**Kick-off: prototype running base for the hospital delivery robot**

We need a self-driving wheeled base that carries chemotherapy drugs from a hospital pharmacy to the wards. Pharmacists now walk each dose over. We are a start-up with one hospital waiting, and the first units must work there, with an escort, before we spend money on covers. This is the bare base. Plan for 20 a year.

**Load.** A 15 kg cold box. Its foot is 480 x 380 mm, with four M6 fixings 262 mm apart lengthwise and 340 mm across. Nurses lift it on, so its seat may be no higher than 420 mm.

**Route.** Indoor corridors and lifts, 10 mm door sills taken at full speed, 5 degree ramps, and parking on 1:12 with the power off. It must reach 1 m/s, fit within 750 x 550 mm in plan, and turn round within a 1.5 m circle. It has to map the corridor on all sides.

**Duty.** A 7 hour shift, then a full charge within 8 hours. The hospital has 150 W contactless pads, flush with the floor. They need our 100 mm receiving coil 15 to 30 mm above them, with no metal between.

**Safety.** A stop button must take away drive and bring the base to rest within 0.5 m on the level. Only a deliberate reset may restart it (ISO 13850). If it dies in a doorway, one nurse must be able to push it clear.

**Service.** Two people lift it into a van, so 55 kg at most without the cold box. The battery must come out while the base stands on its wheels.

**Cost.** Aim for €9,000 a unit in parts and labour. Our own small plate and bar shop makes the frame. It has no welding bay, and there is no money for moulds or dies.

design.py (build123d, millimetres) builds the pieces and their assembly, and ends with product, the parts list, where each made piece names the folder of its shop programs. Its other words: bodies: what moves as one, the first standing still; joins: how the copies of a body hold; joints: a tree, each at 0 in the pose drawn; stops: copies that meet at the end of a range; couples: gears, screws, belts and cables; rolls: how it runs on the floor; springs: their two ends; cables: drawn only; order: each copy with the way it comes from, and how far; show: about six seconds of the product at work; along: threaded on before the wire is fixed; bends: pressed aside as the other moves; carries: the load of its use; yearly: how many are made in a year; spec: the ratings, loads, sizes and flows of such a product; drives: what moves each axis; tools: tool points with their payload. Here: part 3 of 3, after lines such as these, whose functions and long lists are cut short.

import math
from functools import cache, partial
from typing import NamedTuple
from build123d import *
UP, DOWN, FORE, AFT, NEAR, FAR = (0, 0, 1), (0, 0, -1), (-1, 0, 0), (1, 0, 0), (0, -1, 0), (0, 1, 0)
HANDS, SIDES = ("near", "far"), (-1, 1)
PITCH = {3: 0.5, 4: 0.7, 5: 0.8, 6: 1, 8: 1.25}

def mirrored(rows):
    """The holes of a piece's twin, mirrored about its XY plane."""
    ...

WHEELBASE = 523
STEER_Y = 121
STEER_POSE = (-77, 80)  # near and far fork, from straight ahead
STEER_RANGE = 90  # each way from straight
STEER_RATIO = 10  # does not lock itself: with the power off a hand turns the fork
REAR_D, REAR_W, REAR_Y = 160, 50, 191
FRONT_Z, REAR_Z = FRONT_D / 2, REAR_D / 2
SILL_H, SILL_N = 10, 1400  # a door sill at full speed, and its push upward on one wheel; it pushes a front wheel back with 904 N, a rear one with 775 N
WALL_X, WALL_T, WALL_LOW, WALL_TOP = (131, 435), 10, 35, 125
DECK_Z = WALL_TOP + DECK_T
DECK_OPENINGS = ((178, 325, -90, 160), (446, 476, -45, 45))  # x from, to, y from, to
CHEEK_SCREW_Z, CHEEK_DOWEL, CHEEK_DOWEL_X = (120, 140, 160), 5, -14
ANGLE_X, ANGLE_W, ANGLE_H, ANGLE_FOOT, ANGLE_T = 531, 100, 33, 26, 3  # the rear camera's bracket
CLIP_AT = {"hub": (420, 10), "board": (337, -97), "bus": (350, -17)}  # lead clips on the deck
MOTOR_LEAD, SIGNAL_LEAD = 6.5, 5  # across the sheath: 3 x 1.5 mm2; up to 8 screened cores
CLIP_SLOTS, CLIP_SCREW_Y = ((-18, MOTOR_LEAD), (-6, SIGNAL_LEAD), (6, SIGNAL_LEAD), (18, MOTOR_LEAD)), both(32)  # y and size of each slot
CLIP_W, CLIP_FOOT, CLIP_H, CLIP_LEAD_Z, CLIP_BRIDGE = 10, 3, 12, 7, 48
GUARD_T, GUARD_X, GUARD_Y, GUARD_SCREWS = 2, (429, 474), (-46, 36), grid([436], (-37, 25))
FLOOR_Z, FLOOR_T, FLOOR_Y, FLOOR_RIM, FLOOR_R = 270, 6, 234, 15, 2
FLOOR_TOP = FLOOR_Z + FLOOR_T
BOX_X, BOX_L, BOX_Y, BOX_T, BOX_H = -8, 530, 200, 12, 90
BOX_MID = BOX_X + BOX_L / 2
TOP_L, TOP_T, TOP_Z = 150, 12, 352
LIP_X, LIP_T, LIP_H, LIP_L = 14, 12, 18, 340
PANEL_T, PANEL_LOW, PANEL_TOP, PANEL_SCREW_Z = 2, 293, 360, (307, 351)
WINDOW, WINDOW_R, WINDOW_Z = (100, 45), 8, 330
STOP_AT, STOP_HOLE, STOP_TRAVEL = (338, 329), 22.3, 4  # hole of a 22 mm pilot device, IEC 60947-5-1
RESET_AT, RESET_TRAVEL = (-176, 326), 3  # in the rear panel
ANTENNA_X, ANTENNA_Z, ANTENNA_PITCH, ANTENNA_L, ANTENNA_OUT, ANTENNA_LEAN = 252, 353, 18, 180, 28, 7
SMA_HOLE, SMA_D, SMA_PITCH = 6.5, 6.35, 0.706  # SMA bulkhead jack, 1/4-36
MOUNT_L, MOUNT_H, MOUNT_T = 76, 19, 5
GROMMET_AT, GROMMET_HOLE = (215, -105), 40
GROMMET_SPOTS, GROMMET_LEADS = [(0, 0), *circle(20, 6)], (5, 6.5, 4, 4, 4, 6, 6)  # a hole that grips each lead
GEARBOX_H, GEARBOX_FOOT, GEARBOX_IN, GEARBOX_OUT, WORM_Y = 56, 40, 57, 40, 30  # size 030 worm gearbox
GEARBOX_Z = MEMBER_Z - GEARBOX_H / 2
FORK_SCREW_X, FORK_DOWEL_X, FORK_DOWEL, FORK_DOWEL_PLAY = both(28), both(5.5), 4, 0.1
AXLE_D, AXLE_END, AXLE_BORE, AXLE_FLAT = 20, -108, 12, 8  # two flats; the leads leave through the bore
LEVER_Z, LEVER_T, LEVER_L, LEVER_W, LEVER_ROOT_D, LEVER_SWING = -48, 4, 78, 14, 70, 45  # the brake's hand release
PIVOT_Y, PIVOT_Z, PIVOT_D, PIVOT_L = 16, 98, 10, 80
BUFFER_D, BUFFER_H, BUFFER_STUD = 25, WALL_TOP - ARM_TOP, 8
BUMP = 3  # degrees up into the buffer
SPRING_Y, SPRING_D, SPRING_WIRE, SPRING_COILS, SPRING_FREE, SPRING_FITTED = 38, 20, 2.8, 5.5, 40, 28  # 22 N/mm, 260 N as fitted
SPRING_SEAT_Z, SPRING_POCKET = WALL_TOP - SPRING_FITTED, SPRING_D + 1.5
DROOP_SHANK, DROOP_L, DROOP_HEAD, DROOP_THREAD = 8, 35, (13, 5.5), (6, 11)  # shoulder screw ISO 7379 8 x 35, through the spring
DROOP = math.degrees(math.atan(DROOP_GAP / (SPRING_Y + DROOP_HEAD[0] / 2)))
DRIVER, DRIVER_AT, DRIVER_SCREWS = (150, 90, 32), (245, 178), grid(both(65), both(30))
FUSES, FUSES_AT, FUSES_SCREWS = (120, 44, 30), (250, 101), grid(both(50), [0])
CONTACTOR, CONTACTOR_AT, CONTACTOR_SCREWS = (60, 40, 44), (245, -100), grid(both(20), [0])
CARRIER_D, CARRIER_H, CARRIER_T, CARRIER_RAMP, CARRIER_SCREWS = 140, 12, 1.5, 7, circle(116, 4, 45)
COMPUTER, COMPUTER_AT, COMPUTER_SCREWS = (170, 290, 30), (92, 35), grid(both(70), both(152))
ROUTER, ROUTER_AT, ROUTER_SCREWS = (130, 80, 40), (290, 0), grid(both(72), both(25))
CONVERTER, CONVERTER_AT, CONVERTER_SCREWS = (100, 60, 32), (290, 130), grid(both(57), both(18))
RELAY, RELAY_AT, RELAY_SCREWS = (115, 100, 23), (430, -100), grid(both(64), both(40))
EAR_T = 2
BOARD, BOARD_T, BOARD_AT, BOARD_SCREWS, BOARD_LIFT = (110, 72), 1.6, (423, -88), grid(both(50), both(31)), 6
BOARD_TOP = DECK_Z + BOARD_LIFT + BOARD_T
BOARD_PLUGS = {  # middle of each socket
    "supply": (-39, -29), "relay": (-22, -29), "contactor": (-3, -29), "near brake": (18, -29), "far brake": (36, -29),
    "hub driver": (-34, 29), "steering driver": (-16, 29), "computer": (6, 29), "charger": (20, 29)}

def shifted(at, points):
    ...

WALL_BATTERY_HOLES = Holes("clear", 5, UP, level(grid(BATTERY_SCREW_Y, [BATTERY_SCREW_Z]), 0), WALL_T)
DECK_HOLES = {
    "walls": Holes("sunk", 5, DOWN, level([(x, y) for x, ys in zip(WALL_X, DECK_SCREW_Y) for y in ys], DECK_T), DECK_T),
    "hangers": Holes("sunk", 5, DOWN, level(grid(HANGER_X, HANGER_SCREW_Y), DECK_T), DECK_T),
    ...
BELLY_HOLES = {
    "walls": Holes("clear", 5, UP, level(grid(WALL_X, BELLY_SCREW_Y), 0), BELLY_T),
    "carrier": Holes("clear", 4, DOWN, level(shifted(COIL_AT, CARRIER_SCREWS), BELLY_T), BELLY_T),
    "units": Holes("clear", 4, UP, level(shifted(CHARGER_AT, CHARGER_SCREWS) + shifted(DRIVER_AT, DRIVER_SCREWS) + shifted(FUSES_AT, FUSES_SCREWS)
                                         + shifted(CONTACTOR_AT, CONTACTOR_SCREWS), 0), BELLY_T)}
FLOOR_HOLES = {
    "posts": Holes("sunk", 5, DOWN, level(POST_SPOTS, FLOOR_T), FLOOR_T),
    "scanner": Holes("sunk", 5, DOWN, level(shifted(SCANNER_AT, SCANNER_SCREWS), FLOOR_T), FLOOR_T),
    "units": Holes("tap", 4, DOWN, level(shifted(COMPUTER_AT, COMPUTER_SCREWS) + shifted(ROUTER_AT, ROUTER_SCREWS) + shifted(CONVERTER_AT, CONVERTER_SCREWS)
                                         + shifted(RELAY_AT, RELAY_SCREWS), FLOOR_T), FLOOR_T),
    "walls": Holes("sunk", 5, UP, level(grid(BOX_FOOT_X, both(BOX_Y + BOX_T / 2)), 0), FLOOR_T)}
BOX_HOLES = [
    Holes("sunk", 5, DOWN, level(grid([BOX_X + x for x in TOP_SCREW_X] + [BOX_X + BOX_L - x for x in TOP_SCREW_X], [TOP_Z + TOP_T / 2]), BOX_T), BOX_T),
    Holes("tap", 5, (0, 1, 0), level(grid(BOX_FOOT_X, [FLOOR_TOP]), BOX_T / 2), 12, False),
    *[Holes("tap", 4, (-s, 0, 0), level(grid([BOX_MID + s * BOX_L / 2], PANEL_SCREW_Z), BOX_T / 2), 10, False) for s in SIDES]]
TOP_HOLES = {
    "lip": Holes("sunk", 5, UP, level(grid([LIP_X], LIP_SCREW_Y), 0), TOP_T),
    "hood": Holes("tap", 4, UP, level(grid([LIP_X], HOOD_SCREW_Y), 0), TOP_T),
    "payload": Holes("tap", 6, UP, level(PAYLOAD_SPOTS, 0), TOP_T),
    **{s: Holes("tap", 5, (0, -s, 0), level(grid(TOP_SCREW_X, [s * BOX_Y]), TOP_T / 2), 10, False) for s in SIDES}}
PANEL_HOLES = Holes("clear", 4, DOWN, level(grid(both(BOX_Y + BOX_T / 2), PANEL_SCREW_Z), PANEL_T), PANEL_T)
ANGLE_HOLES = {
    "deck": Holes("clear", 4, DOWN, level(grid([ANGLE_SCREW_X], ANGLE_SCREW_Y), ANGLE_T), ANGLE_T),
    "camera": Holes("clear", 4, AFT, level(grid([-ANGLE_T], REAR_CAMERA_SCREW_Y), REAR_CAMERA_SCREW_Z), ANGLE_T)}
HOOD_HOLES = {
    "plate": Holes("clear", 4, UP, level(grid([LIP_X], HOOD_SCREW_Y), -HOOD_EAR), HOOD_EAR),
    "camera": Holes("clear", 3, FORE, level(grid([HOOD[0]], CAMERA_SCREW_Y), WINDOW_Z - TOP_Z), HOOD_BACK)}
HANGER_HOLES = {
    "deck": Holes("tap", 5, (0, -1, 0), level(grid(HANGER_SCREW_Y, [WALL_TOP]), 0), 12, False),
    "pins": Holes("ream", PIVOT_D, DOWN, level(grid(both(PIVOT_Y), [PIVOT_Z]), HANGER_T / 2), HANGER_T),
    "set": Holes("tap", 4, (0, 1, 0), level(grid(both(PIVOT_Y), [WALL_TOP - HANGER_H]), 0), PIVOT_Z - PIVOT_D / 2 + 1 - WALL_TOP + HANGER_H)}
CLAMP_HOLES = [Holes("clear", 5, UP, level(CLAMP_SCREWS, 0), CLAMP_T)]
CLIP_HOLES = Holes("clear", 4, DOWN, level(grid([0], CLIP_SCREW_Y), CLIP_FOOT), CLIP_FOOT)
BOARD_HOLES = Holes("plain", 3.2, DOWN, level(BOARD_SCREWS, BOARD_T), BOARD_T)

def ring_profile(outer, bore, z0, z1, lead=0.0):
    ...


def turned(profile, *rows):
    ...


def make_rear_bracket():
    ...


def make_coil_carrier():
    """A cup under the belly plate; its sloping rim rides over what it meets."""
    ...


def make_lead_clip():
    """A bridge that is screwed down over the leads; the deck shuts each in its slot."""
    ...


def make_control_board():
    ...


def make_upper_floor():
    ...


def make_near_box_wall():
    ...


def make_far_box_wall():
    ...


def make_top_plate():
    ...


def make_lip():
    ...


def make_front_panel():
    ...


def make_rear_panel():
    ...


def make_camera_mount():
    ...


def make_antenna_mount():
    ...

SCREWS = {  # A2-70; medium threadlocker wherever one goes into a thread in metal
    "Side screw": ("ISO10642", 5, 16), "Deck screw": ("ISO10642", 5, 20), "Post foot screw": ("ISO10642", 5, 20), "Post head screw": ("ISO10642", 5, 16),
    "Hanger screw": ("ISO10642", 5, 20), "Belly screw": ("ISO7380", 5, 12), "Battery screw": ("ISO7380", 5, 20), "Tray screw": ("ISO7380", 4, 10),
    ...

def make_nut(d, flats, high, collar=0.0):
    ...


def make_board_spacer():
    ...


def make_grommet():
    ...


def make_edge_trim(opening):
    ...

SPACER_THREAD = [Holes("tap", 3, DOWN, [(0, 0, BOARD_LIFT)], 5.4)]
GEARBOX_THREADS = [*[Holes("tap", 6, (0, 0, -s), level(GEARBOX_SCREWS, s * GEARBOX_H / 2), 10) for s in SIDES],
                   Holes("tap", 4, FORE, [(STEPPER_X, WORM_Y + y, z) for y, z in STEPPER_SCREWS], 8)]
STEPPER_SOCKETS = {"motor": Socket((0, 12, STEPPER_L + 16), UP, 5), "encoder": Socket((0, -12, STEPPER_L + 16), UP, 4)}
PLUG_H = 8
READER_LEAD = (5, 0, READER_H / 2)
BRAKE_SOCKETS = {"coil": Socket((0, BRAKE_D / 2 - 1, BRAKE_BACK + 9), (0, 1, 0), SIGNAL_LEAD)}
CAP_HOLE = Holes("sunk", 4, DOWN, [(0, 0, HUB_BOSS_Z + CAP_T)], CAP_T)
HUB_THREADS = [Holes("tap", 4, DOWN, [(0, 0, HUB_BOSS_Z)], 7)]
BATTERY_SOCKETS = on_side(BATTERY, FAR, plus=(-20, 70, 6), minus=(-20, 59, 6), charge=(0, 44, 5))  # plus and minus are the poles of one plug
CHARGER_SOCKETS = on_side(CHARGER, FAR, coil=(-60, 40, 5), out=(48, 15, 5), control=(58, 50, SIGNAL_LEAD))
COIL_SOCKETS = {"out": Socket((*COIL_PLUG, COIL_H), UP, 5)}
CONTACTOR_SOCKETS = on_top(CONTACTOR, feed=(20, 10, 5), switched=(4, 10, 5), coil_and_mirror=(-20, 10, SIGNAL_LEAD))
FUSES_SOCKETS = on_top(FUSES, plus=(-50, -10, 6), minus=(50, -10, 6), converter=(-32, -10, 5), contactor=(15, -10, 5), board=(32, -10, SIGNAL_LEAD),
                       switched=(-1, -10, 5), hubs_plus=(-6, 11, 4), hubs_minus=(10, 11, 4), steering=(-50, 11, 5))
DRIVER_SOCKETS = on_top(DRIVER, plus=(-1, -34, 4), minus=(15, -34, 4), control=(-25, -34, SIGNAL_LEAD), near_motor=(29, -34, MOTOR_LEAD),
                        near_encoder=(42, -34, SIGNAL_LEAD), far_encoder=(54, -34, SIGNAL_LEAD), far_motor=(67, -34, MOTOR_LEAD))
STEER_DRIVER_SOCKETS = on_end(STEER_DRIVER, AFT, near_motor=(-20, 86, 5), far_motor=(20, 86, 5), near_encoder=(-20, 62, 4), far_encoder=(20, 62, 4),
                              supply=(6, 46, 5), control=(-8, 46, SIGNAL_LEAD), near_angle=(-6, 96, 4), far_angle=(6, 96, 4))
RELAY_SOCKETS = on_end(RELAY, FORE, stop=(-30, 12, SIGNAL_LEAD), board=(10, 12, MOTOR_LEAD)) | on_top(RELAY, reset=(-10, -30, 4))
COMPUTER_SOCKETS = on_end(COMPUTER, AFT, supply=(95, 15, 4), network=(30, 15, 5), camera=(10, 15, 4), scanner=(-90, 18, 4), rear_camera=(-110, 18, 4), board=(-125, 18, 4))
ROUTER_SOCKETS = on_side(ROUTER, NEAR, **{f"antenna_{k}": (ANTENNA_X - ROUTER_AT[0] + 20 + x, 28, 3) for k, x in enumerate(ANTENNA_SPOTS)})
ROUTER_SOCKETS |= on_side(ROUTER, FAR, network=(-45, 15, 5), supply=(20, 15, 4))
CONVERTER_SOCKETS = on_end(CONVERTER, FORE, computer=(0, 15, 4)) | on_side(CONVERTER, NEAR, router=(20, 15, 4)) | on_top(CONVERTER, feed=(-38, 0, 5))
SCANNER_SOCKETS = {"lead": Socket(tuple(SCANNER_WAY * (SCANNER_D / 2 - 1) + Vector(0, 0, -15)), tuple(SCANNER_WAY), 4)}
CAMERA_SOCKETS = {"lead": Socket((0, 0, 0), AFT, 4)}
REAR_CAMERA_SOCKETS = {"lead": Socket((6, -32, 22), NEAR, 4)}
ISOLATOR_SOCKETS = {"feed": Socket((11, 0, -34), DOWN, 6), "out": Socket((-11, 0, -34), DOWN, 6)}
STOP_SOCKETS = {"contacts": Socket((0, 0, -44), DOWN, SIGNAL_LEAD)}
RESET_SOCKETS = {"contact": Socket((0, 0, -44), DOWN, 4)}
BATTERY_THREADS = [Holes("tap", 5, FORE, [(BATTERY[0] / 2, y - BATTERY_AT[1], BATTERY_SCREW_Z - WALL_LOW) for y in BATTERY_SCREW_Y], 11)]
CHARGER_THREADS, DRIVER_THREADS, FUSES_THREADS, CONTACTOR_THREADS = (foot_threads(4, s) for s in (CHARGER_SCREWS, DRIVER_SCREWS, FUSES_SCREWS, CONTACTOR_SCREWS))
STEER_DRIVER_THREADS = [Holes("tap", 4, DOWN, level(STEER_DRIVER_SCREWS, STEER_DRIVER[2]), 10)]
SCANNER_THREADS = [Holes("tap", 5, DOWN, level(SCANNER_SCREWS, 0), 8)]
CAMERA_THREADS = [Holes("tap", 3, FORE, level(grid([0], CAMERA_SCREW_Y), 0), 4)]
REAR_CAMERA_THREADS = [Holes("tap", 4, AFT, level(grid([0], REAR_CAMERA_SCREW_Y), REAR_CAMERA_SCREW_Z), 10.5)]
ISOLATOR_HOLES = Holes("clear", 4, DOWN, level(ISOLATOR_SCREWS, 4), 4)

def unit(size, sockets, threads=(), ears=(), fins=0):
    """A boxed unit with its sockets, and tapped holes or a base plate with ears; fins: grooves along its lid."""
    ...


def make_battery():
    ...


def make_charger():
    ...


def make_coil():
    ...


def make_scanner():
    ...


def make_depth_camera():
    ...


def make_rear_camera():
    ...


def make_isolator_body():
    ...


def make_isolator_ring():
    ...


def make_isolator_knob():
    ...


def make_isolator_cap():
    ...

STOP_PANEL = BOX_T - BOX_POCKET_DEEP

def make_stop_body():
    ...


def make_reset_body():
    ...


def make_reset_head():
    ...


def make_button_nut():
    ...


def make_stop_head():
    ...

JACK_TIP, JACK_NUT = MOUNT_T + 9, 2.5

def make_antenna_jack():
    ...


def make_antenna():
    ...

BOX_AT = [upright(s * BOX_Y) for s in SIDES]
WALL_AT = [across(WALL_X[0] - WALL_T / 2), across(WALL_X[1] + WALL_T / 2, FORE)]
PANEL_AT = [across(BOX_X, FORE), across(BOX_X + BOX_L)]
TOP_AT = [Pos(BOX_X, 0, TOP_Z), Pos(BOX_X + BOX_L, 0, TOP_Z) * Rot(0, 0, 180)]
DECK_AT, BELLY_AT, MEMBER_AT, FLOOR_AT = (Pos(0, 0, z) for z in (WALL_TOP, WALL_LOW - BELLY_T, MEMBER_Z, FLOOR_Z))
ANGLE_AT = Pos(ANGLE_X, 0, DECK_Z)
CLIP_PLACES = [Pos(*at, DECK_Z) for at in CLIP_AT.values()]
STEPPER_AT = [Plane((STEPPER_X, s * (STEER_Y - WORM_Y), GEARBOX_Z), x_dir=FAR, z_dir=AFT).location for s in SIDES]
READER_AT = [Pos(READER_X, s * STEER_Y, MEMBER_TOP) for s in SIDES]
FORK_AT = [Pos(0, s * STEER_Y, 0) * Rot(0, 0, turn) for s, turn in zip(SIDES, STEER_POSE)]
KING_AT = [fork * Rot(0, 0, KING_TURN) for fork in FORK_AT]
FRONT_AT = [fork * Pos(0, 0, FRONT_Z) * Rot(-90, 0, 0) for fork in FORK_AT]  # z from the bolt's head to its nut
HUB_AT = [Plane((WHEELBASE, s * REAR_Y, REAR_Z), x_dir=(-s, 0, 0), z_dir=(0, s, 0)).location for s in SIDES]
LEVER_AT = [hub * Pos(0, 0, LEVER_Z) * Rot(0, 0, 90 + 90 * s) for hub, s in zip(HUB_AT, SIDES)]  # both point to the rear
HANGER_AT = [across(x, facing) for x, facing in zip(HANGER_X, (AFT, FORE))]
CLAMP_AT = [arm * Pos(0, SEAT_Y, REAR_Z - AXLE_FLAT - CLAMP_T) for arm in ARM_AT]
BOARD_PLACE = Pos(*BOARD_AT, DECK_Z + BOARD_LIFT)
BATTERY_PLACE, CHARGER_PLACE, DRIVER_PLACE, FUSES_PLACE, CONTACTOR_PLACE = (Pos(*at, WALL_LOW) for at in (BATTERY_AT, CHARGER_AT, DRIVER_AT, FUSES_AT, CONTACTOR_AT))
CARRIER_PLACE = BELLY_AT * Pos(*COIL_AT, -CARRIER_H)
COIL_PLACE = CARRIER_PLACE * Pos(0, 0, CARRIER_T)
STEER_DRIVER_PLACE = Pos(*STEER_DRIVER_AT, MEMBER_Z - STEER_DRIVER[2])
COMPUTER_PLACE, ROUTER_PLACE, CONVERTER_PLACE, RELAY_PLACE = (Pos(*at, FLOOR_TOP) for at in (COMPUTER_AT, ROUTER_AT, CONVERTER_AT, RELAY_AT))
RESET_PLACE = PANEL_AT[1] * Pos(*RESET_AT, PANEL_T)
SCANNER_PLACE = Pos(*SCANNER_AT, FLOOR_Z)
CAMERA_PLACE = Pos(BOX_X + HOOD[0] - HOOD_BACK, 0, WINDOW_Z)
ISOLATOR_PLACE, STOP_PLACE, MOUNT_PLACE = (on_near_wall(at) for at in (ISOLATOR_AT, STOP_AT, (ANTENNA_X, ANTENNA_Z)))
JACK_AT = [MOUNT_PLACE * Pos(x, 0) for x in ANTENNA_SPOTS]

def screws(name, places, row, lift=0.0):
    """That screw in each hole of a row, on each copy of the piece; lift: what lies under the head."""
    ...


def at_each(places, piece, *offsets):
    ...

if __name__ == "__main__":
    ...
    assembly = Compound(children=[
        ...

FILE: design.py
        *screws("Pivot screw", HANGER_AT, HANGER_HOLES["set"]),  # Pivot screw
        *screws("Clamp screw", CLAMP_AT, CLAMP_HOLES[0]),  # Clamp screw
        *screws("Cap screw", HUB_AT, CAP_HOLE),  # Cap screw
        *screws("Guard screw", [DECK_AT], DECK_HOLES["guards"], GUARD_T),  # Guard screw

        BATTERY_PLACE * make_battery(),  # Battery-1
        CHARGER_PLACE * make_charger(),  # Charging receiver-1
        DRIVER_PLACE * unit(DRIVER, DRIVER_SOCKETS, DRIVER_THREADS, fins=7),  # Hub driver-1
        FUSES_PLACE * unit(FUSES, FUSES_SOCKETS, FUSES_THREADS),  # Fuse block-1
        CONTACTOR_PLACE * unit(CONTACTOR, CONTACTOR_SOCKETS, CONTACTOR_THREADS),  # Contactor-1
        CARRIER_PLACE * make_coil_carrier(),  # Coil carrier-1
        COIL_PLACE * make_coil(),  # Charging coil-1
        *at_each([CARRIER_PLACE], turned(ring_profile(5, 4, -6, 0)), *[Pos(*p, CARRIER_H) for p in CARRIER_SCREWS]),  # Carrier insert
        *screws("Carrier screw", [BELLY_AT], BELLY_HOLES["carrier"]),  # Carrier screw
        *screws("Battery screw", WALL_AT[1:], WALL_BATTERY_HOLES),  # Battery screw
        *screws("Tray screw", [BELLY_AT], BELLY_HOLES["units"]),  # Tray screw
        BOARD_PLACE * make_control_board(),  # Control board-1
        *at_each([BOARD_PLACE], make_board_spacer(), *[Pos(*p, -BOARD_LIFT) for p in BOARD_SCREWS]),  # Board spacer
        *screws("Board screw", [BOARD_PLACE], BOARD_HOLES),  # Board screw
        DECK_AT * make_edge_trim(DECK_OPENINGS[0]),  # Long edge trim-1
        DECK_AT * make_edge_trim(DECK_OPENINGS[1]),  # Short edge trim-1
        *at_each(CLIP_PLACES, make_lead_clip()),  # Lead clip
        *screws("Clip screw", CLIP_PLACES, CLIP_HOLES),  # Clip screw
        ANGLE_AT * make_rear_bracket(),  # Rear bracket-1
        ANGLE_AT * make_rear_camera(),  # Rear camera-1
        *screws("Angle screw", [ANGLE_AT], ANGLE_HOLES["deck"]),  # Angle screw
        *screws("Rear camera screw", [ANGLE_AT], ANGLE_HOLES["camera"]),  # Rear camera screw

        FLOOR_AT * make_upper_floor(),  # Upper floor-1
        BOX_AT[0] * make_near_box_wall(),  # Near box wall-1
        BOX_AT[1] * make_far_box_wall(),  # Far box wall-1
        *at_each(TOP_AT, make_top_plate()),  # Top plate
        *at_each(TOP_AT, make_lip(), Pos(LIP_X, 0, TOP_T)),  # Lip
        PANEL_AT[0] * make_front_panel(),  # Front panel-1
        PANEL_AT[1] * make_rear_panel(),  # Rear panel-1
        TOP_AT[0] * make_camera_mount(),  # Camera mount-1
        CAMERA_PLACE * make_depth_camera(),  # Depth camera-1
        SCANNER_PLACE * make_scanner(),  # Laser scanner-1
        COMPUTER_PLACE * unit(COMPUTER, COMPUTER_SOCKETS, ears=COMPUTER_SCREWS, fins=16),  # Computer-1
        ROUTER_PLACE * unit(ROUTER, ROUTER_SOCKETS, ears=ROUTER_SCREWS, fins=6),  # Router-1
        CONVERTER_PLACE * unit(CONVERTER, CONVERTER_SOCKETS, ears=CONVERTER_SCREWS, fins=5),  # Converter-1
        RELAY_PLACE * unit(RELAY, RELAY_SOCKETS, ears=RELAY_SCREWS),  # Safety relay-1
        FLOOR_AT * Pos(*GROMMET_AT) * make_grommet(),  # Grommet-1
        ISOLATOR_PLACE * make_isolator_body(),  # Isolator body-1
        ISOLATOR_PLACE * make_isolator_ring(),  # Isolator ring-1
        ISOLATOR_PLACE * make_isolator_knob(),  # Isolator knob-1
        ISOLATOR_PLACE * make_isolator_cap(),  # Isolator cap-1
        STOP_PLACE * make_stop_body(),  # Stop button body-1
        STOP_PLACE * make_stop_head(),  # Stop button head-1
        STOP_PLACE * Pos(0, 0, -STOP_PANEL) * make_button_nut(),  # Stop button nut-1
        RESET_PLACE * make_reset_body(),  # Reset button body-1
        RESET_PLACE * make_reset_head(),  # Reset button head-1
        RESET_PLACE * Pos(0, 0, -PANEL_T) * make_button_nut(),  # Reset button nut-1
        MOUNT_PLACE * make_antenna_mount(),  # Antenna mount-1
        *at_each(JACK_AT, make_antenna_jack()),  # Antenna jack
        *at_each(JACK_AT, make_nut(SMA_D, 8, JACK_NUT), Pos(0, 0, MOUNT_T)),  # Jack nut
        *at_each(JACK_AT, make_antenna(), Rot(0, 0, ANTENNA_LEAN)),  # Antenna
        *screws("Post head screw", [FLOOR_AT], FLOOR_HOLES["posts"]),  # Post head screw
        *screws("Box foot screw", [FLOOR_AT], FLOOR_HOLES["walls"]),  # Box foot screw
        *screws("Scanner screw", [FLOOR_AT], FLOOR_HOLES["scanner"]),  # Scanner screw
        *screws("Unit screw", [FLOOR_AT], FLOOR_HOLES["units"], EAR_T),  # Unit screw
        *screws("Top screw", BOX_AT[:1], BOX_HOLES[0]),  # Top screw
        *screws("Top screw", BOX_AT[1:], mirrored(BOX_HOLES)[0]),  # Top screw
        *screws("Lip screw", TOP_AT, TOP_HOLES["lip"]),  # Lip screw
        *screws("Panel screw", PANEL_AT, PANEL_HOLES),  # Panel screw
        *screws("Isolator screw", [ISOLATOR_PLACE], ISOLATOR_HOLES),  # Isolator screw
        *screws("Mount screw", TOP_AT[:1], HOOD_HOLES["plate"]),  # Mount screw
        *screws("Camera screw", TOP_AT[:1], HOOD_HOLES["camera"]),  # Camera screw
    ])


# ================================================================ harness
def plug(place, sockets, name):
    """The first two points of a lead: in its plug, and straight out from it."""
    at, way, d = sockets[name]
    return [(place * Pos(Vector(at) + Vector(way) * out)).position for out in (PLUG_H - 2, PLUG_H + 3 * d)]


def board_plug(name, rise):
    return [Vector(*shifted(BOARD_AT, [BOARD_PLUGS[name]])[0], BOARD_TOP + z) for z in (0, rise)]


def riser(k, low, high):
    """The k-th lead's way up through the grommet."""
    return [Vector(*shifted(GROMMET_AT, GROMMET_SPOTS)[k], z) for z in (low, FLOOR_Z - 3, FLOOR_TOP + 3, high)]


def clipped(name, slot, before, after):
    """A lead's straight way through a slot of a clip; before and after are along x from the clip's middle."""
    x, y = CLIP_AT[name]
    faces = [math.copysign(CLIP_W / 2, dx) for dx in (before, after)]
    return [Vector(x + dx, y + CLIP_SLOTS[slot][0], DECK_Z + CLIP_LEAD_Z) for dx in (before, *faces, after)]


def cable(d, colour, start, via, end, body="frame"):
    """A lead from plug to plug along straight runs, each corner bent to five diameters or as widely as its two runs allow; body carries its start."""
    points = [Vector(p) for p in (*start, *via, *end[::-1])]
    ways = [(b - a).normalized() for a, b in zip(points, points[1:])]
    lengths = [(b - a).length for a, b in zip(points, points[1:])]
    needs = [0, *[math.tan(math.radians(a.get_angle(b)) / 2) for a, b in zip(ways, ways[1:])], 0]
    through = [(points[0], ways[0])]
    for k in range(1, len(points) - 1):
        if needs[k] > 0.001:
            back = needs[k] * min(5 * d, lengths[k - 1] / (needs[k - 1] + needs[k]), lengths[k] / (needs[k] + needs[k + 1]))
            through += [(points[k] - ways[k - 1] * back, ways[k - 1]), (points[k] + ways[k] * back, ways[k])]
    through.append((points[-1], ways[-1]))
    through = through[:1] + [b for a, b in zip(through, through[1:]) if (b[0] - a[0]).length > 0.5]
    return {"d": d, "finish": f"{colour} plastic",
            "through": [["frame" if k else body, [round(v, 2) for v in p], [round(v, 4) for v in way]] for k, (p, way) in enumerate(through)]}


def hub_lead(k, side, d, slot):
    """A lead from the end of a hub's axle: slack under the arm, up through the deck and into its clip. side: fore or aft in the bore."""
    x, y = WHEELBASE + side * (AXLE_BORE - d) / 2, CLIP_AT["hub"][1] + CLIP_SLOTS[slot][0]
    rise = DECK_OPENINGS[1][1] - 7
    mouth = SIDES[k] * (REAR_Y + AXLE_END)
    return [(x, mouth, REAR_Z), (x, mouth - SIDES[k] * 10, REAR_Z), (x, y, REAR_Z - 8), (rise, y, REAR_Z - 8), *clipped("hub", slot, rise - CLIP_AT["hub"][0], -25)]


BLACK, RED, PURPLE, GREY = "black", "#8c2a2a", "#4f3a6b", "#b4b4c0"
battery, charger, contactor, fuses, driver, steering, computer, router, converter, isolator, relay = (partial(plug, *pair) for pair in (
    (BATTERY_PLACE, BATTERY_SOCKETS), (CHARGER_PLACE, CHARGER_SOCKETS), (CONTACTOR_PLACE, CONTACTOR_SOCKETS), (FUSES_PLACE, FUSES_SOCKETS),
    (DRIVER_PLACE, DRIVER_SOCKETS), (STEER_DRIVER_PLACE, STEER_DRIVER_SOCKETS), (COMPUTER_PLACE, COMPUTER_SOCKETS), (ROUTER_PLACE, ROUTER_SOCKETS),
    (CONVERTER_PLACE, CONVERTER_SOCKETS), (ISOLATOR_PLACE, ISOLATOR_SOCKETS), (RELAY_PLACE, RELAY_SOCKETS)))

# Rails
#   25.2 V main (21.7 to 29.4): battery, with its 40 A fuse - isolator - fuse block; 10 mm2; the minus goes straight to the block's negative bus.
#   25.2 V switched: fuse block - contactor - the block's second bus; 6 mm2. From there 30 A to the hub driver (2 x 13 A peak; 4 mm2),
#     7.5 A to the steering driver (2 x 4 A, 4.5 A from the rail; 2 x 0.75 mm2), and 2 A to the control board, which precharges and measures this bus.
#   25.2 V control, 3 A fuse, AWG 22 (0.33 mm2) in JST XH plugs: control board (1.7 A with all that it feeds), which makes its own 5 V and feeds the safety relay and the logic
#     of both drivers. It stays on at a stop, so no count or angle is lost.
#   12 V, 7.5 A fuse ahead of the converter (8 A): computer (3 A), which feeds scanner (0.7 A) and cameras (USB); router (0.5 A).
#   29.4 V charge, 5 A: coil - receiver - the battery's own charge port, with its 7.5 A fuse; 2 x 1.5 mm2. This lies on the battery's side of the isolator:
#     switched off, the robot is dead even on the pad, and charges in 5.6 h. Switched on, the computer sleeps while the receiver reports charging (14 W left, 6.3 h).
# Stop circuit
#   The stop button's two closed contacts are the safety relay's two channels; a short between them, or one that sticks, trips it.
#   Its first output feeds the contactor coil, the precharge and both brakes; its second holds both drivers' safe torque off inputs. Either alone takes the torque away.
#   Each of the three coils dies out into a 33 V zener, so the brakes bite within 20 to 50 ms, or 25 to 60 mm at full speed.
#   The relay closes again only on the reset button, and only if the contactor's mirror contact shows that it has opened.
#   The board then charges the drivers' 3 mF through 47 ohm (0.6 A, 0.5 s) and closes the contactor at under 1 V across it (17 A).
# Loads and inputs
#   Hub motors: hub driver, a lead of 3 x 1.5 mm2 each, out of the axle. Their encoders: hub driver, a screened lead of 8 cores each beside it.
#   Brakes (0.5 A each, pulsed down where the battery is over 26 V) and contactor coil (0.13 A): the control board's three outputs. The same leads bring back
#     the contactor's mirror contact and the switches of the brake levers; the board drives nothing while a lever is up.
#   Charging receiver: one lead to the control board, which holds it off before the robot leaves the pad and reads whether it charges. Both signals are
#     isolated in the receiver, so they feed nothing; with the board dead it charges by itself.
#   Steppers, their encoders and the absolute angle readers on the kingpins: steering driver, one lead each.
#   Both drivers: logic supply, safe torque off and RS-485 in one lead each from the control board. The board: RS-232 lead to the computer.
#   Antennas: a coaxial lead each from the router.
CABLES = [
    cable(6, RED, battery("plus")[:1], [(362, 200, 105), (235, 200, 105), (235, 60, 128), (264, -43, 144), (271, -114, 155), *riser(6, 243, 309)], isolator("feed")),
    cable(6, RED, fuses("plus"), [(200, 70, 112), (232, -45, 109), (274, -77, 170), *riser(5, 243, 309)], isolator("out")),
    cable(6, BLACK, battery("minus")[:1], [(362, 190, 94), (324, 190, 94), (324, 130, 100), (300, 91, 100)], fuses("minus")[:1]),
    cable(5, RED, fuses("contactor")[:1], [(265, 91, 103), (265, -90, 103)], contactor("feed")[:1]),
    cable(5, RED, contactor("switched")[:1], [(249, -90, 103), (249, 91, 103)], fuses("switched")[:1]),
    cable(4, RED, fuses("hubs_plus")[:1], [(244, 112, 90), (244, 144, 90)], driver("plus")[:1]),
    cable(4, BLACK, fuses("hubs_minus")[:1], [(260, 112, 90), (260, 144, 90)], driver("minus")[:1]),
    cable(5, PURPLE, fuses("converter"), [(230, 60, 122), (262, -55, 135), (292, -74, 160), *riser(0, 244, 335), (252, 130, 335)], converter("feed")[:1]),
    cable(SIGNAL_LEAD, BLACK, fuses("board")[:1], [(282, 91, 110), (268, 80, 162), (291, -50, 164), *clipped("board", 1, -30, 21), (358, -103, 174)], board_plug("supply", 31)),
    cable(SIGNAL_LEAD, BLACK, contactor("coil_and_mirror")[:1], [(225, -90, 100), (262, -70, 138), *clipped("board", 2, -30, 21), (360, -91, 178)], board_plug("contactor", 35)),
    cable(5, BLACK, charger("out")[:1], [(290.5, -105, 50), (327, -50, 38), (327, 50, 38), (327, 110, 79), (327, 185, 79), (382.5, 185, 79)], battery("charge")[:1]),
    cable(SIGNAL_LEAD, BLACK, charger("control")[:1], [(300.5, 1, 85), *clipped("bus", 3, -49.5, 15), (425, -22, 170)], board_plug("charger", 26)),
    cable(5, BLACK, plug(COIL_PLACE, COIL_SOCKETS, "out")[:1], [(182.5, -25, 75)], charger("coil")[:1]),
    cable(5, BLACK, fuses("steering")[:1], [(200, 112, 154), (150, 6, 154)], steering("supply")[:1]),
    cable(SIGNAL_LEAD, PURPLE, driver("control")[:1], [(220, 144, 103), *clipped("bus", 1, -50, 18), (385, -35, 166)], board_plug("hub driver", 24)),
    cable(SIGNAL_LEAD, PURPLE, steering("control")[:1], [(190, -8, 154), *clipped("bus", 2, -30, 20), (402, -30, 168)], board_plug("steering driver", 25)),
    *[cable(d, BLACK, steering(f"{hand}_{lead}")[:1], [(x, s * 20, z), (x, s * (STEER_Y - WORM_Y), z)], plug(STEPPER_AT[k], STEPPER_SOCKETS, lead)[:1])
      for k, (hand, s) in enumerate(zip(HANDS, SIDES)) for lead, d, x, z in (("motor", 5, 180, 194), ("encoder", 4, 174, 170))],
    *[cable(4, BLACK, [(READER_AT[k] * Pos(READER_LEAD)).position], [(60, s * STEER_Y, 224.5), (125, s * 50, 213), (125, s * 6, 204)], steering(f"{hand}_angle")[:1])
      for k, (hand, s) in enumerate(zip(HANDS, SIDES))],
    cable(MOTOR_LEAD, BLACK, hub_lead(0, -1, MOTOR_LEAD, 0), [(274, 95, 142), (274, 144, 125)], driver("near_motor")[:1], "near arm"),
    cable(SIGNAL_LEAD, BLACK, hub_lead(0, 1, SIGNAL_LEAD, 1), [(287, 103, 142), (287, 144, 125)], driver("near_encoder")[:1], "near arm"),
    cable(SIGNAL_LEAD, BLACK, hub_lead(1, 1, SIGNAL_LEAD, 2), [(299, 110, 142), (299, 144, 125)], driver("far_encoder")[:1], "far arm"),
    cable(MOTOR_LEAD, BLACK, hub_lead(1, -1, MOTOR_LEAD, 3), [(312, 115, 142), (312, 144, 125)], driver("far_motor")[:1], "far arm"),
    cable(SIGNAL_LEAD, BLACK, plug(HUB_AT[0], BRAKE_SOCKETS, "coil")[:1], [(WHEELBASE, -134, 158), (480, -134, 168)], board_plug("near brake", 26), "near arm"),
    cable(SIGNAL_LEAD, BLACK, plug(HUB_AT[1], BRAKE_SOCKETS, "coil")[:1], [(WHEELBASE, 134, 152), (496, 90, 139), (496, -60, 139), (487, -95, 166)], board_plug("far brake", 24), "far arm"),
    cable(SIGNAL_LEAD, BLACK, plug(STOP_PLACE, STOP_SOCKETS, "contacts")[:1], [(338, -130, 329), (338, -130, 288)], relay("stop")[:1]),
    cable(4, BLACK, plug(RESET_PLACE, RESET_SOCKETS, "contact")[:1], [(420, -176, 326), (420, -130, 326)], relay("reset")[:1]),
    cable(MOTOR_LEAD, BLACK, relay("board")[:1], [(300, -90, 288), (255, -80, 322), *riser(1, 245, 322)[::-1], (259, -102, 200), *clipped("board", 0, -43, 25), (362, -115, 186)],
          board_plug("relay", 43)),

    cable(4, GREY, computer("board")[:1], [*riser(4, 243, 294)[::-1], (273, -99, 158), *clipped("board", 3, -30, 20), (390, -76, 175)], board_plug("computer", 28)),
    cable(4, BLACK, computer("rear_camera")[:1], [*riser(3, 245, 294)[::-1], (272, -50, 163), *clipped("bus", 0, -35, 16), (400, -42, 142), (470, -48, 150), (ANGLE_X + 6, -75, 157)],
          plug(ANGLE_AT, REAR_CAMERA_SOCKETS, "lead")[:1]),
    cable(4, BLACK, computer("scanner")[:1], [(215, -55, 294), (220, -72, 312), *riser(2, 255, 312)[::-1]], plug(SCANNER_PLACE, SCANNER_SOCKETS, "lead")[:1]),
    cable(4, BLACK, converter("computer")[:1], [], computer("supply")[:1]),
    cable(4, BLACK, converter("router")[:1], [], router("supply")[:1]),
    cable(5, GREY, computer("network")[:1], [(245, 65, 291)], router("network")[:1]),
    cable(4, BLACK, plug(CAMERA_PLACE, CAMERA_SOCKETS, "lead")[:1], [(203, 0, WINDOW_Z), (203, 45, 291)], computer("camera")[:1]),
    *[cable(3, BLACK, [(jack * Pos(0, 0, z)).position for z in (-BOX_T - 10, -100)], [], router(f"antenna_{k}")) for k, jack in enumerate(JACK_AT)]]


# ================================================================ the product
def made(name, material="aluminium 6061-T6", finish="aluminium"):
    return {name: {"folder": name.lower().replace(" ", "_"), "material": material, "finish": finish}}


def threads(rows):
    return [{"male": False, "d": r.d, "pitch": PITCH[r.d], "from": list(spot), "to": list(Vector(spot) + Vector(r.way) * r.depth)} for r in rows for spot in r.spots]


def axial_thread(male, d, pitch, z0, z1):
    return {"male": male, "d": d, "pitch": pitch, "from": [0, 0, z0], "to": [0, 0, z1]}


def bought(what, finish, grams, material, tapped=(), own=()):
    listed = threads(tapped) + list(own)
    return {"bought": what, "finish": finish, "material": material, "grams": grams, **({"threads": listed} if listed else {})}


def copies(name, count, k=0):
    """The k-th set of so many copies."""
    return [f"{name}-{k * count + n + 1}" for n in range(count)]


def one(k, *names):
    return [f"{name}-{k + 1}" for name in names]


def put(names, way=None, travel=0):
    return {"put": [names] if isinstance(names, str) else names, **({"from": list(way), "travel": travel} if way else {})}


def drive_in(name, count, way, k=0):
    return put(copies(name, count, k), way, SCREWS[name][2] + 10)


def group(name, *steps):
    return {"group": name, "steps": list(steps)}


def turned_with(place, way):
    return tuple(Vector(way).rotate(Axis.Z, place.orientation.Z))


GEARBOX = "worm gearbox NMRV 030, 10:1, 14 mm hollow shaft, NEMA 23 flange"
STEPPER_MOTOR = "closed-loop stepper motor NEMA 23, 24 V 4 A, 2.2 N m, with 1000 line encoder"
FRONT_WHEEL = "wheel 125 x 36, polyurethane on nylon, for two 608 bearings"
HUB_MOTOR = ("servo hub motor wheel 160 x 50, 24 V 80 W, 5 N m at 5 A, 13 A peak, with 4096 count encoder and 8 N m spring-applied brake "
             "(24 V 12 W, hand release lever with switch)")
THRUST_BEARING = "needle roller thrust bearing AXK 1024 with washers LS 1024 and AS 1024, greased"
ISOLATOR = "rotary battery isolator switch 48 V 100 A, flange mount"
STOP_BUTTON = "emergency stop button 22 mm, 40 mm head, latching, two normally closed contacts, 24 V 6 A"
RESET_BUTTON = "flush push button 22 mm, blue, normally open, 24 V 6 A"
ALUMINIUM, STAINLESS = "aluminium 6061-T6", "stainless steel 303"

PIECES = {
    **{name: entry for piece in ("Deck", "Front wall", "Rear wall", "Near side plate", "Far side plate", "Post", "Cross member", "Near cheek", "Far cheek",
                                 "Cheek bracket", "Nose spacer", "Fork crown", "Collar", "Swing arm", "Pivot hanger", "Axle clamp", "Upper floor", "Near box wall",
                                 "Far box wall", "Top plate", "Lip") for name, entry in made(piece).items()},
    **{name: entry for piece in ("Belly plate", "Front panel", "Rear panel", "Rear bracket") for name, entry in made(piece, "aluminium 5052-H32").items()},
    **made("Kingpin", "alloy steel 42CrMo4", "zinc steel"),  # quenched and tempered bar
    **{name: entry for piece in ("Wheel sleeve", "Wheel spacer") for name, entry in made(piece, STAINLESS, "stainless steel").items()},
    **made("Arm spring", "spring steel", "zinc steel"),
    **{name: entry for piece in ("Camera mount", "Antenna mount", "Coil carrier", "Lead clip") for name, entry in made(piece, "PA12", "black plastic").items()},
    **{name: entry for piece in ("Fork cheek", "Tyre guard") for name, entry in made(piece, "stainless steel 304", "stainless steel").items()},
    **made("Control board", "FR4", "green plastic"),
    **{name: {"bought": f"{standard} M{d}x{length}", "finish": "stainless steel"} for name, (standard, d, length) in SCREWS.items()},
    **{f"Front bearing {ring} ring": {"bought": "BEARING 608"} for ring in ("inner", "outer")},
    "Kingpin bearing washer": bought(THRUST_BEARING, "steel", 8, "bearing steel 100Cr6"),
    "Kingpin bearing needles": bought(THRUST_BEARING, "steel", 6, "bearing steel 100Cr6"),
    "Wheel nut": {"bought": "ISO7040 M8"},
    "Cheek dowel": {"bought": f"ISO2338 {CHEEK_DOWEL}x16"},
    "Fork dowel": {"bought": f"ISO2338 {FORK_DOWEL}x10"},
    "Pivot pin": bought(f"ground shaft {PIVOT_D} f7 x {PIVOT_L}, ends chamfered", "steel", 49, "steel C45"),
    "Carrier insert": {"bought": "INSERT M4x6"},
    "Kingpin key": bought("parallel key DIN 6885 A 5 x 5 x 32", "steel", 6, "steel C45"),
    "Pivot bush": bought("flanged plain bush 10 x 12 x 12, bronze lined with PTFE", "bronze", 5, "phosphor bronze"),
    "Pivot shim": bought("shim ring DIN 988 10 x 16 x 0.5, thickness picked at assembly", "stainless steel", 0.5, "stainless spring steel 301"),
    "Buffer": bought("polyurethane buffer 25 x 17, 90 Shore A, with M6 stud", "black rubber", 16, "TPU", own=[axial_thread(True, 6, PITCH[6], 0, -BUFFER_STUD)]),
    "Droop screw": bought("shoulder screw ISO 7379 8 x 35, M6", "blackened steel", 21, "alloy steel 42CrMo4", own=[axial_thread(True, 6, PITCH[6], 0, DROOP_THREAD[1])]),
    "Board spacer": bought("hexagon spacer M3 x 6, male-female", "brass", 1, "brass C360", SPACER_THREAD, [axial_thread(True, 3, PITCH[3], 0, -6)]),
    "Grommet": bought("slit grommet for seven cables, for a 40 mm hole in 6 mm plate", "black rubber", 14, "rubber EPDM"),
    "Long edge trim": bought("edge trim for 10 mm plate, 775 long", "black rubber", 35, "rubber EPDM"),
    "Short edge trim": bought("edge trim for 10 mm plate, 220 long", "black rubber", 11, "rubber EPDM"),
    "Gearbox case": bought(GEARBOX, "#4d5458 paint", 780, "aluminium A380", GEARBOX_THREADS),
    "Gearbox worm cover": bought(GEARBOX, "aluminium", 6, "aluminium A380"),
    "Gearbox worm cap": bought(GEARBOX, "#3c3d38 plastic", 4, "steel DC01"),
    "Gearbox nameplate": bought(GEARBOX, "aluminium", 2, "aluminium 1050-H14"),
    "Gearbox worm": bought(GEARBOX, "steel", 100, "case-hardening steel 16MnCr5"),
    "Gearbox output": bought(GEARBOX, "bronze", 260, "phosphor bronze"),
    "Stepper stator": bought(STEPPER_MOTOR, "black paint", 800, "electrical steel M400-50A"),
    "Stepper rotor": bought(STEPPER_MOTOR, "steel", 300, "electrical steel M400-50A"),
    "Angle reader": bought("absolute off-axis magnetic encoder head 5 V 15 mA, 12 bit, SSI, with lead", "aluminium", 6, ALUMINIUM),
    "Angle ring": bought("ring magnet 30 x 22 x 2, magnetised across, nickel plated", "chrome", 5, "mild steel S235"),
    "Front tyre": bought(FRONT_WHEEL, "#1f4a3c rubber", 180, "TPU"),
    "Front wheel centre": bought(FRONT_WHEEL, "black plastic", 150, "PA6"),
    "Hub stator": bought(HUB_MOTOR, "blackened steel", 2000, "alloy steel 42CrMo4"),
    "Hub rotor": bought(HUB_MOTOR, "black paint", 1000, "aluminium A380", HUB_THREADS),
    "Hub cap": bought(HUB_MOTOR, "aluminium", 9, ALUMINIUM),
    "Rear tyre": bought(HUB_MOTOR, "#2f66b8 rubber", 340, "TPU"),
    "Rear tyre band": bought(HUB_MOTOR, "aluminium", 260, ALUMINIUM),
    "Brake lever": bought(HUB_MOTOR, "#c8232c paint", 80, "mild steel S235"),
    "Battery": bought("lithium-ion battery pack 7S8P 25.2 V 28 Ah 705 Wh, 40 A, in a case with protection board, fuse and thermistor, "
                      "and a separate charge port with a 7.5 A fuse", "black plastic", 3700, "ABS V0", BATTERY_THREADS),
    "Charging receiver": bought("wireless charging receiver 29.4 V 5 A in an aluminium case, with reverse blocking, isolated inhibit input and volt-free status contact",
                                "aluminium", 750, ALUMINIUM, CHARGER_THREADS),
    "Charging coil": bought("wireless charging coil 100 mm, 150 W, potted on ferrite", "copper", 220, "copper"),
    "Hub driver": bought("two-channel brushless servo driver 24 V, 2 x 15 A, RS-485, with logic supply and safe torque off", "black paint", 430, ALUMINIUM, DRIVER_THREADS),
    "Steering driver": bought("two-axis closed-loop stepper driver 24 V, 2 x 4 A, RS-485, with SSI inputs, logic supply and safe torque off, in an aluminium case", "#8f8c84 paint", 520, ALUMINIUM, STEER_DRIVER_THREADS),
    "Fuse block": bought("split-bus blade fuse block 32 V with negative bus, fuses 30 A, 2 x 7.5 A, 3 A and 2 A", "black plastic", 140, "PBT-GF30 V0", FUSES_THREADS),
    "Contactor": bought("DC contactor 50 A with mirror contact, coil 18 to 32 V 3 W", "black plastic", 160, "PBT-GF30 V0", CONTACTOR_THREADS),
    "Safety relay": bought("two-channel safety relay 24 V 2 W (17 to 30 V), two 6 A outputs, cross-fault detection, monitored reset and feedback loop",
                           "#d8b020 plastic", 200, "PA6-GF30 V0"),
    "Converter": bought("DC-DC converter 24 V to 12 V 8 A", "black paint", 260, ALUMINIUM),
    "Computer": bought("fanless computer 12 V 35 W, with powered ports", "#3a3836 paint", 1400, ALUMINIUM),
    "Router": bought("LTE and Wi-Fi router 12 V 6 W, four antenna ports", "black paint", 380, ALUMINIUM),
    "Laser scanner": bought("360 degree laser scanner 12 V 8 W, 100 x 72", "black plastic", 600, "PC", SCANNER_THREADS),
    "Depth camera": bought("stereo depth camera with inertial unit, USB 5 V 2 W, 90 x 25 x 25", "#1c2024 plastic", 75, ALUMINIUM, CAMERA_THREADS),
    "Rear camera": bought("wide-angle camera, USB 5 V 1 W, flange mount", "black plastic", 70, "ABS", REAR_CAMERA_THREADS),
    "Isolator body": bought(ISOLATOR, "#1e242c plastic", 140, "PA6-GF30 V0"),
    "Isolator ring": bought(ISOLATOR, "#1f8a5c plastic", 5, "PA6"),
    "Isolator knob": bought(ISOLATOR, "#c8232c plastic", 25, "PA6"),
    "Isolator cap": bought(ISOLATOR, "white plastic", 1, "PA6"),
    "Stop button body": bought(STOP_BUTTON, "#c9a45a plastic", 40, "PA6-GF30 V0", own=[axial_thread(True, 22, 1.5, -1.5, -16)]),
    "Stop button head": bought(STOP_BUTTON, "#c8232c plastic", 15, "PA6"),
    "Reset button body": bought(RESET_BUTTON, "black plastic", 30, "PA6-GF30 V0", own=[axial_thread(True, 22, 1.5, -1.5, -16)]),
    "Reset button head": bought(RESET_BUTTON, "#2050b0 plastic", 3, "PA6"),
    **{f"{name} button nut": bought("ring nut M22 x 1.5 for a 22 mm push button", "black plastic", 3, "PA6-GF30", own=[axial_thread(False, 22, 1.5, 0, -6)])
       for name in ("Stop", "Reset")},
    "Antenna jack": bought("long SMA bulkhead jack, 1/4-36", "brass", 7, "brass C360", own=[axial_thread(True, SMA_D, SMA_PITCH, 0, JACK_TIP)]),
    "Jack nut": bought("SMA panel nut, 1/4-36", "blackened steel", 0.5, "brass C360", own=[axial_thread(False, SMA_D, SMA_PITCH, 0, JACK_NUT)]),
    "Antenna": bought("blade antenna 700 to 5800 MHz, SMA elbow with a free coupling nut", "#1d2433 plastic", 22, "ABS",
                      own=[axial_thread(False, SMA_D, SMA_PITCH, MOUNT_T + JACK_NUT + 1, JACK_TIP)])}

BODIES, JOINS, JOINTS, STOPS, SPRINGS, COUPLES, DRIVES = {"frame": ["Deck-1"]}, [], [], [], [], [], []
for k, (hand, s) in enumerate(zip(HANDS, SIDES)):
    BODIES[f"{hand} fork"] = [*one(k, "Kingpin", "Kingpin key", "Gearbox output", "Kingpin bearing washer", "Collar", "Collar screw", "Angle ring", "Fork crown",
                                   "Wheel sleeve", "Wheel bolt", "Wheel nut"),
                              *[c for name in ("Fork cheek", "Front bearing inner ring", "Wheel spacer") for c in copies(name, 2, k)],
                              *[c for name in ("Fork dowel", "Fork screw", "Crown screw") for c in copies(name, 4, k)]]
    BODIES[f"{hand} steering rotor"] = one(k, "Stepper rotor", "Gearbox worm")
    BODIES[f"{hand} front wheel"] = one(k, "Front tyre", "Front wheel centre") + copies("Front bearing outer ring", 2, k)
    BODIES[f"{hand} arm"] = one(k, "Swing arm", "Buffer", "Axle clamp", "Hub stator") + copies("Pivot bush", 2, k) + copies("Clamp screw", 4, k)
    BODIES[f"{hand} rear wheel"] = one(k, "Hub rotor", "Hub cap", "Cap screw", "Rear tyre", "Rear tyre band")
    BODIES[f"{hand} brake lever"] = one(k, "Brake lever")
    JOINS += [[*one(k, a, b), how] for a, b, how in (("Kingpin key", "Kingpin", "press"), ("Angle ring", "Collar", "glue"), ("Hub stator", "Axle clamp", "clamp"))]
    JOINS += [[f"Cheek dowel-{k + 1}", f"{hand.title()} cheek-1", "press"],
              *[[bush, f"Swing arm-{k + 1}", "press"] for bush in copies("Pivot bush", 2, k)],
              *[[ring, f"Front wheel centre-{k + 1}", "press"] for ring in copies("Front bearing outer ring", 2, k)],
              *[[dowel, f"Fork crown-{k + 1}", "press"] for dowel in copies("Fork dowel", 4, k)]]
    JOINTS += [
        {"name": f"{hand} steering", "type": "hinge", "on": "frame", "moves": f"{hand} fork", "at": [0, s * STEER_Y, GEARBOX_Z], "axis": UP,
         "range": [-STEER_RANGE - STEER_POSE[k], STEER_RANGE - STEER_POSE[k]]},  # the controller's limits; nothing stops the fork
        {"name": f"{hand} steering rotor", "type": "hinge", "on": "frame", "moves": f"{hand} steering rotor", "at": STEPPER_AT[k].position, "axis": AFT},
        {"name": f"{hand} front wheel", "type": "hinge", "on": f"{hand} fork", "moves": f"{hand} front wheel", "at": FRONT_AT[k].position, "axis": turned_with(FORK_AT[k], NEAR)},
        {"name": f"{hand} arm", "type": "hinge", "on": "frame", "moves": f"{hand} arm", "at": [WHEELBASE, s * PIVOT_Y, PIVOT_Z], "axis": (-s, 0, 0),
         "range": [-BUMP, DROOP]},  # from a sill to where the floor falls away
        {"name": f"{hand} rear wheel", "type": "hinge", "on": f"{hand} arm", "moves": f"{hand} rear wheel", "at": HUB_AT[k].position, "axis": NEAR},
        {"name": f"{hand} brake lever", "type": "hinge", "on": f"{hand} arm", "moves": f"{hand} brake lever", "at": LEVER_AT[k].position, "axis": NEAR,
         "range": [0, LEVER_SWING], "holds_by": one(k, "Brake lever", "Hub stator")}]  # braking to free-wheeling
    STOPS += [{"joint": f"{hand} arm", "at": DROOP, "between": one(k, "Swing arm", "Droop screw")}]
    SPRINGS += [{"copy": f"Arm spring-{k + 1}", "from": ["frame", [WHEELBASE, s * (PIVOT_Y + SPRING_Y), WALL_TOP]],
                 "to": [f"{hand} arm", [WHEELBASE, s * (PIVOT_Y + SPRING_Y), SPRING_SEAT_Z]]}]
    COUPLES += [{"follows": f"{hand} steering rotor", "drive": f"{hand} steering", "ratio": s * STEER_RATIO, "between": one(k, "Gearbox worm", "Gearbox output"), "unit": True}]
    DRIVES += [{"joint": f"{hand} steering", "by": one(k, "Stepper stator", "Stepper rotor"), "rated": 6, "peak": 15, "speed": 200},
               {"joint": f"{hand} rear wheel", "by": one(k, "Hub stator", "Hub rotor"), "rated": 5, "peak": 13, "speed": 900, "brake": True}]
BODIES |= {"isolator knob": ["Isolator knob-1", "Isolator cap-1"], "stop button": ["Stop button head-1"], "reset button": ["Reset button head-1"]}
JOINS += [["Charging coil-1", "Coil carrier-1", "glue"], ["Grommet-1", "Upper floor-1", "press"],
          *[[insert, "Coil carrier-1", "press"] for insert in copies("Carrier insert", 4)]]  # the inserts are melted in
JOINTS += [
    {"name": "isolator", "type": "hinge", "on": "frame", "moves": "isolator knob", "at": ISOLATOR_PLACE.position, "axis": NEAR, "range": [0, 90],  # on to off
     "holds_by": ["Isolator knob-1", "Isolator body-1"]},
    {"name": "stop", "type": "slide", "on": "frame", "moves": "stop button", "at": STOP_PLACE.position, "axis": FAR, "range": [0, STOP_TRAVEL],
     "holds_by": ["Stop button head-1", "Stop button body-1"]},
    {"name": "reset", "type": "slide", "on": "frame", "moves": "reset button", "at": RESET_PLACE.position, "axis": FORE, "range": [0, RESET_TRAVEL],
     "holds_by": ["Reset button head-1", "Reset button body-1"]}]
STOPS += [{"joint": name.lower(), "at": travel, "between": one(0, f"{name} button head", f"{name} button body")} for name, travel in (("Stop", STOP_TRAVEL), ("Reset", RESET_TRAVEL))]


def arm_steps(k):
    """One swing arm with its bushes, buffer and spring, slid onto its pin between its two shims."""
    hand, ends = HANDS[k], (AFT, FORE)[::-SIDES[k]]
    front_shim, rear_shim = copies("Pivot shim", 2, k)[::SIDES[k]]
    return [
        group(f"{hand} arm", put(one(k, "Swing arm")), *[put(bush, way, 20) for bush, way in zip(copies("Pivot bush", 2, k), ends)],
              put(one(k, "Buffer"), UP, 15), put(one(k, "Arm spring"), UP, 20)),
        put(front_shim, AFT, 80), put(f"@{hand} arm", AFT, 80), put(rear_shim, AFT, 15)]


def drive_steps(k):
    """One hub motor, lifted into its arm's seat with the brake's back against the arm, and clamped."""
    hand = HANDS[k]
    return [
        group(f"{hand} hub", put(one(k, "Hub stator", "Hub rotor", "Hub cap", "Rear tyre", "Rear tyre band", "Brake lever")), drive_in("Cap screw", 1, (0, SIDES[k], 0), k)),
        put(f"@{hand} hub", DOWN, 170), put(one(k, "Axle clamp"), DOWN, 20), drive_in("Clamp screw", 4, DOWN, k)]


def gearbox_steps(k):
    hand = HANDS[k]
    return [
        group(f"{hand} gearmotor", put(one(k, "Gearbox case", "Gearbox worm cover", "Gearbox worm cap", "Gearbox nameplate", "Gearbox worm", "Gearbox output")),
              put(one(k, "Stepper stator", "Stepper rotor"), AFT, 30), drive_in("Stepper screw", 4, AFT, k)),
        put(f"@{hand} gearmotor", DOWN, 20), drive_in("Gearbox screw", 4, UP, k)]


def cheek_steps(k):
    hand, s = HANDS[k], SIDES[k]
    return [
        group(f"{hand} cheek", put(f"{hand.title()} cheek-1"), put(one(k, "Cheek dowel"), UP, 20), put(one(k, "Nose spacer"), (0, s, 0), 10),
              drive_in("Spacer screw", 2, (0, -s, 0), k), put(one(k, "Cheek bracket"), AFT, 10), drive_in("Cheek screw", 3, AFT, k)),
        put(f"@{hand} cheek", DOWN, 110)]


def fork_steps(k):
    """One fork with its wheel, pushed up through its gearbox and held by the collar."""
    hand = HANDS[k]
    head, nut, key = turned_with(FORK_AT[k], NEAR), turned_with(FORK_AT[k], FAR), turned_with(KING_AT[k], FORE)
    bearing = lambda n: one(2 * k + n, "Front bearing inner ring", "Front bearing outer ring")
    return [
        group(f"{hand} fork",
              put(one(k, "Fork crown")), put(one(k, "Kingpin"), UP, 15), drive_in("Crown screw", 4, DOWN, k), put(one(k, "Kingpin key"), key, 20),
              *[step for n, way in enumerate((head, nut)) for step in (
                  put(copies("Fork dowel", 2, 2 * k + n), way, 15), put(one(2 * k + n, "Fork cheek"), way, 10), drive_in("Fork screw", 2, way, 2 * k + n))],
              group(f"{hand} front wheel", put(one(k, "Front tyre", "Front wheel centre")), put(bearing(0), head, 15), put(one(k, "Wheel sleeve"), nut, 35), put(bearing(1), nut, 15)),
              put(f"@{hand} front wheel", DOWN, 90), put(copies("Wheel spacer", 2, k), DOWN, 75), drive_in("Wheel bolt", 1, head, k), put(one(k, "Wheel nut"), nut, 25)),
        put(f"@{hand} fork", DOWN, 130),
        group(f"{hand} collar", put(one(k, "Collar")), put(one(k, "Angle ring"), UP, 10)),
        put(f"@{hand} collar", UP, 15), drive_in("Collar screw", 1, key, k)]


ORDER = [
    put("Deck-1"), put(copies("Post", 4), UP, 10), drive_in("Post foot screw", 8, DOWN),
    put(["Front wall-1", "Rear wall-1"], DOWN, 10), drive_in("Deck screw", 12, UP),
    group("rear axle", put("Pivot hanger-1"), put(copies("Pivot pin", 2), AFT, 20), *arm_steps(0), *arm_steps(1), put("Pivot hanger-2", AFT, 15), drive_in("Pivot screw", 4, DOWN)),
    put("@rear axle", DOWN, 50), drive_in("Hanger screw", 8, UP), put(copies("Droop screw", 2), DOWN, 60),
    *drive_steps(0), *drive_steps(1), put(copies("Tyre guard", 2), UP, 40), drive_in("Guard screw", 4, UP),
    put(["Long edge trim-1", "Short edge trim-1"], UP, 20),
    put(copies("Board spacer", 4), UP, 15), put("Control board-1", UP, 10), drive_in("Board screw", 4, UP),
    group("rear camera", put("Rear bracket-1"), put("Rear camera-1", AFT, 10), drive_in("Rear camera screw", 2, FORE)),
    put("@rear camera", UP, 10), drive_in("Angle screw", 2, UP),
    group("front end", put("Cross member-1"),
          *[put(one(k, "Kingpin bearing washer", "Kingpin bearing needles"), DOWN, 20) for k in (0, 1)], *gearbox_steps(0), *gearbox_steps(1),
          put("Steering driver-1", DOWN, 110), drive_in("Steer driver screw", 4, UP), *cheek_steps(0), *cheek_steps(1), drive_in("Member screw", 6, UP)),
    put("@front end", FORE, 60), drive_in("Bracket screw", 8, AFT),
    *fork_steps(0), *fork_steps(1), put(copies("Angle reader", 2), UP, 15), drive_in("Reader screw", 4, UP),
    put("Near side plate-1", NEAR, 10), drive_in("Side screw", 9, NEAR),
    group("tray", put("Belly plate-1"),
          group("coil", put("Coil carrier-1"), put(copies("Carrier insert", 4), UP, 10), put("Charging coil-1", UP, 15)), put("@coil", DOWN, 15), drive_in("Carrier screw", 4, UP),
          put(["Charging receiver-1", "Hub driver-1", "Fuse block-1", "Contactor-1"], UP, 100), drive_in("Tray screw", 12, DOWN)),
    put("@tray", DOWN, 110), drive_in("Belly screw", 8, DOWN),
    put(copies("Lead clip", 3), UP, 15), drive_in("Clip screw", 6, UP),  # over the leads, once they lie on the deck
    group("box", put("Upper floor-1"), put("Grommet-1", UP, 15), put("Laser scanner-1", DOWN, 10), drive_in("Scanner screw", 3, UP),
          group("switch wall", put("Near box wall-1"), put(["Isolator body-1", "Isolator ring-1", "Isolator knob-1", "Isolator cap-1"], NEAR, 50), drive_in("Isolator screw", 4, NEAR),
                put(["Stop button body-1", "Stop button head-1"], NEAR, 60), put("Stop button nut-1", FAR, 55),
                put(copies("Antenna jack", 4), FAR, 35), put("Antenna mount-1", NEAR, 20), put(copies("Jack nut", 4), NEAR, 15)),
          put("@switch wall", UP, 10), put("Far box wall-1", UP, 10), drive_in("Box foot screw", 8, DOWN)),
    put("@box", UP, 80), drive_in("Post head screw", 8, UP),
    put(["Computer-1", "Router-1", "Converter-1", "Safety relay-1"], UP, 100), drive_in("Unit screw", 16, UP),
    group("front top", put("Top plate-1"), put("Lip-1", UP, 10), drive_in("Lip screw", 4, DOWN),
          group("camera", put("Camera mount-1"), put("Depth camera-1", FORE, 45), drive_in("Camera screw", 2, AFT)), put("@camera", DOWN, 10), drive_in("Mount screw", 2, DOWN)),
    put("@front top", UP, 70),
    group("rear top", put("Top plate-2"), put("Lip-2", UP, 10), drive_in("Lip screw", 4, DOWN, 1)), put("@rear top", UP, 25),
    drive_in("Top screw", 4, NEAR), drive_in("Top screw", 4, FAR, 1),
    put("Front panel-1", FORE, 20), drive_in("Panel screw", 4, FORE),
    group("rear panel", put("Rear panel-1"), put(["Reset button body-1", "Reset button head-1"], AFT, 60), put("Reset button nut-1", FORE, 55)),
    put("@rear panel", AFT, 60), drive_in("Panel screw", 4, AFT, 1), put(copies("Antenna", 4), NEAR, 15),
    put("Battery-1", FAR, 470), drive_in("Battery screw", 2, AFT), put("Far side plate-1", FAR, 10), drive_in("Side screw", 9, FAR, 1)]

STRAIGHT = {f"{hand} steering": -turn for hand, turn in zip(HANDS, STEER_POSE)}
RUN, TURN_RADIUS = 600, 600
DOCKING = [turn - math.degrees(math.atan(WHEELBASE / (TURN_RADIUS + s * STEER_Y))) for s, turn in zip(SIDES, STEER_POSE)]


def sill(radius):
    """The push of a sill on a wheel, from its edge through the axle; x to the rear."""
    return Vector(math.sqrt(radius ** 2 - (radius - SILL_H) ** 2) / (radius - SILL_H), 0, 1) * SILL_N


def run(distance):
    return {"roll": distance, **{f"{hand} front wheel": math.degrees(distance / FRONT_Z) for hand in HANDS}}


product = {
    "name": "Hospital drug delivery robot, prototype base",
    "yearly": 20,
    "pieces": PIECES,
    "bodies": BODIES,
    "joins": JOINS,
    "joints": JOINTS,
    "couples": COUPLES,
    "drives": DRIVES,
    "stops": STOPS,
    "bends": [[buffer, "Deck-1"] for buffer in copies("Buffer", 2)],  # the arm's buffer meets the deck at 0 and is squeezed from there on
    "springs": SPRINGS,
    "tools": [{"on": "Top plate-1", "at": [BOX_MID, 0, TOP_Z + TOP_T], "payload_kg": 15}],  # the cold box stands on both top plates
    "carries": [{"on": copies("Top plate", 2), "newtons": 150}],
    "rolls": {"along": FORE, "wheels": [[f"{hand} rear wheel", f"Rear tyre-{k + 1}"] for k, hand in enumerate(HANDS)]},
    "cables": CABLES,
    "order": ORDER,
    "show": [{"move": STRAIGHT, "seconds": 1.2}, {"move": run(RUN), "seconds": 2}, {"move": {name: -turn for name, turn in zip(STRAIGHT, DOCKING)}, "seconds": 1},
             {"move": STRAIGHT, "seconds": 0.8}, {"move": run(0), "seconds": 2}],
    "spec": {"grams": 42000, "size": [643, 497, 532], "volts": 25.2, "watts": 95, "run_hours": 7,
             "loads": [{"on": "Wheel bolt-1", "newtons": round(sill(FRONT_Z).length), "way": turned_with(FORK_AT[0], sill(FRONT_Z).normalized())},
                       {"on": "Hub rotor-1", "newtons": round(sill(REAR_Z).length), "way": sill(REAR_Z).normalized()}]}}
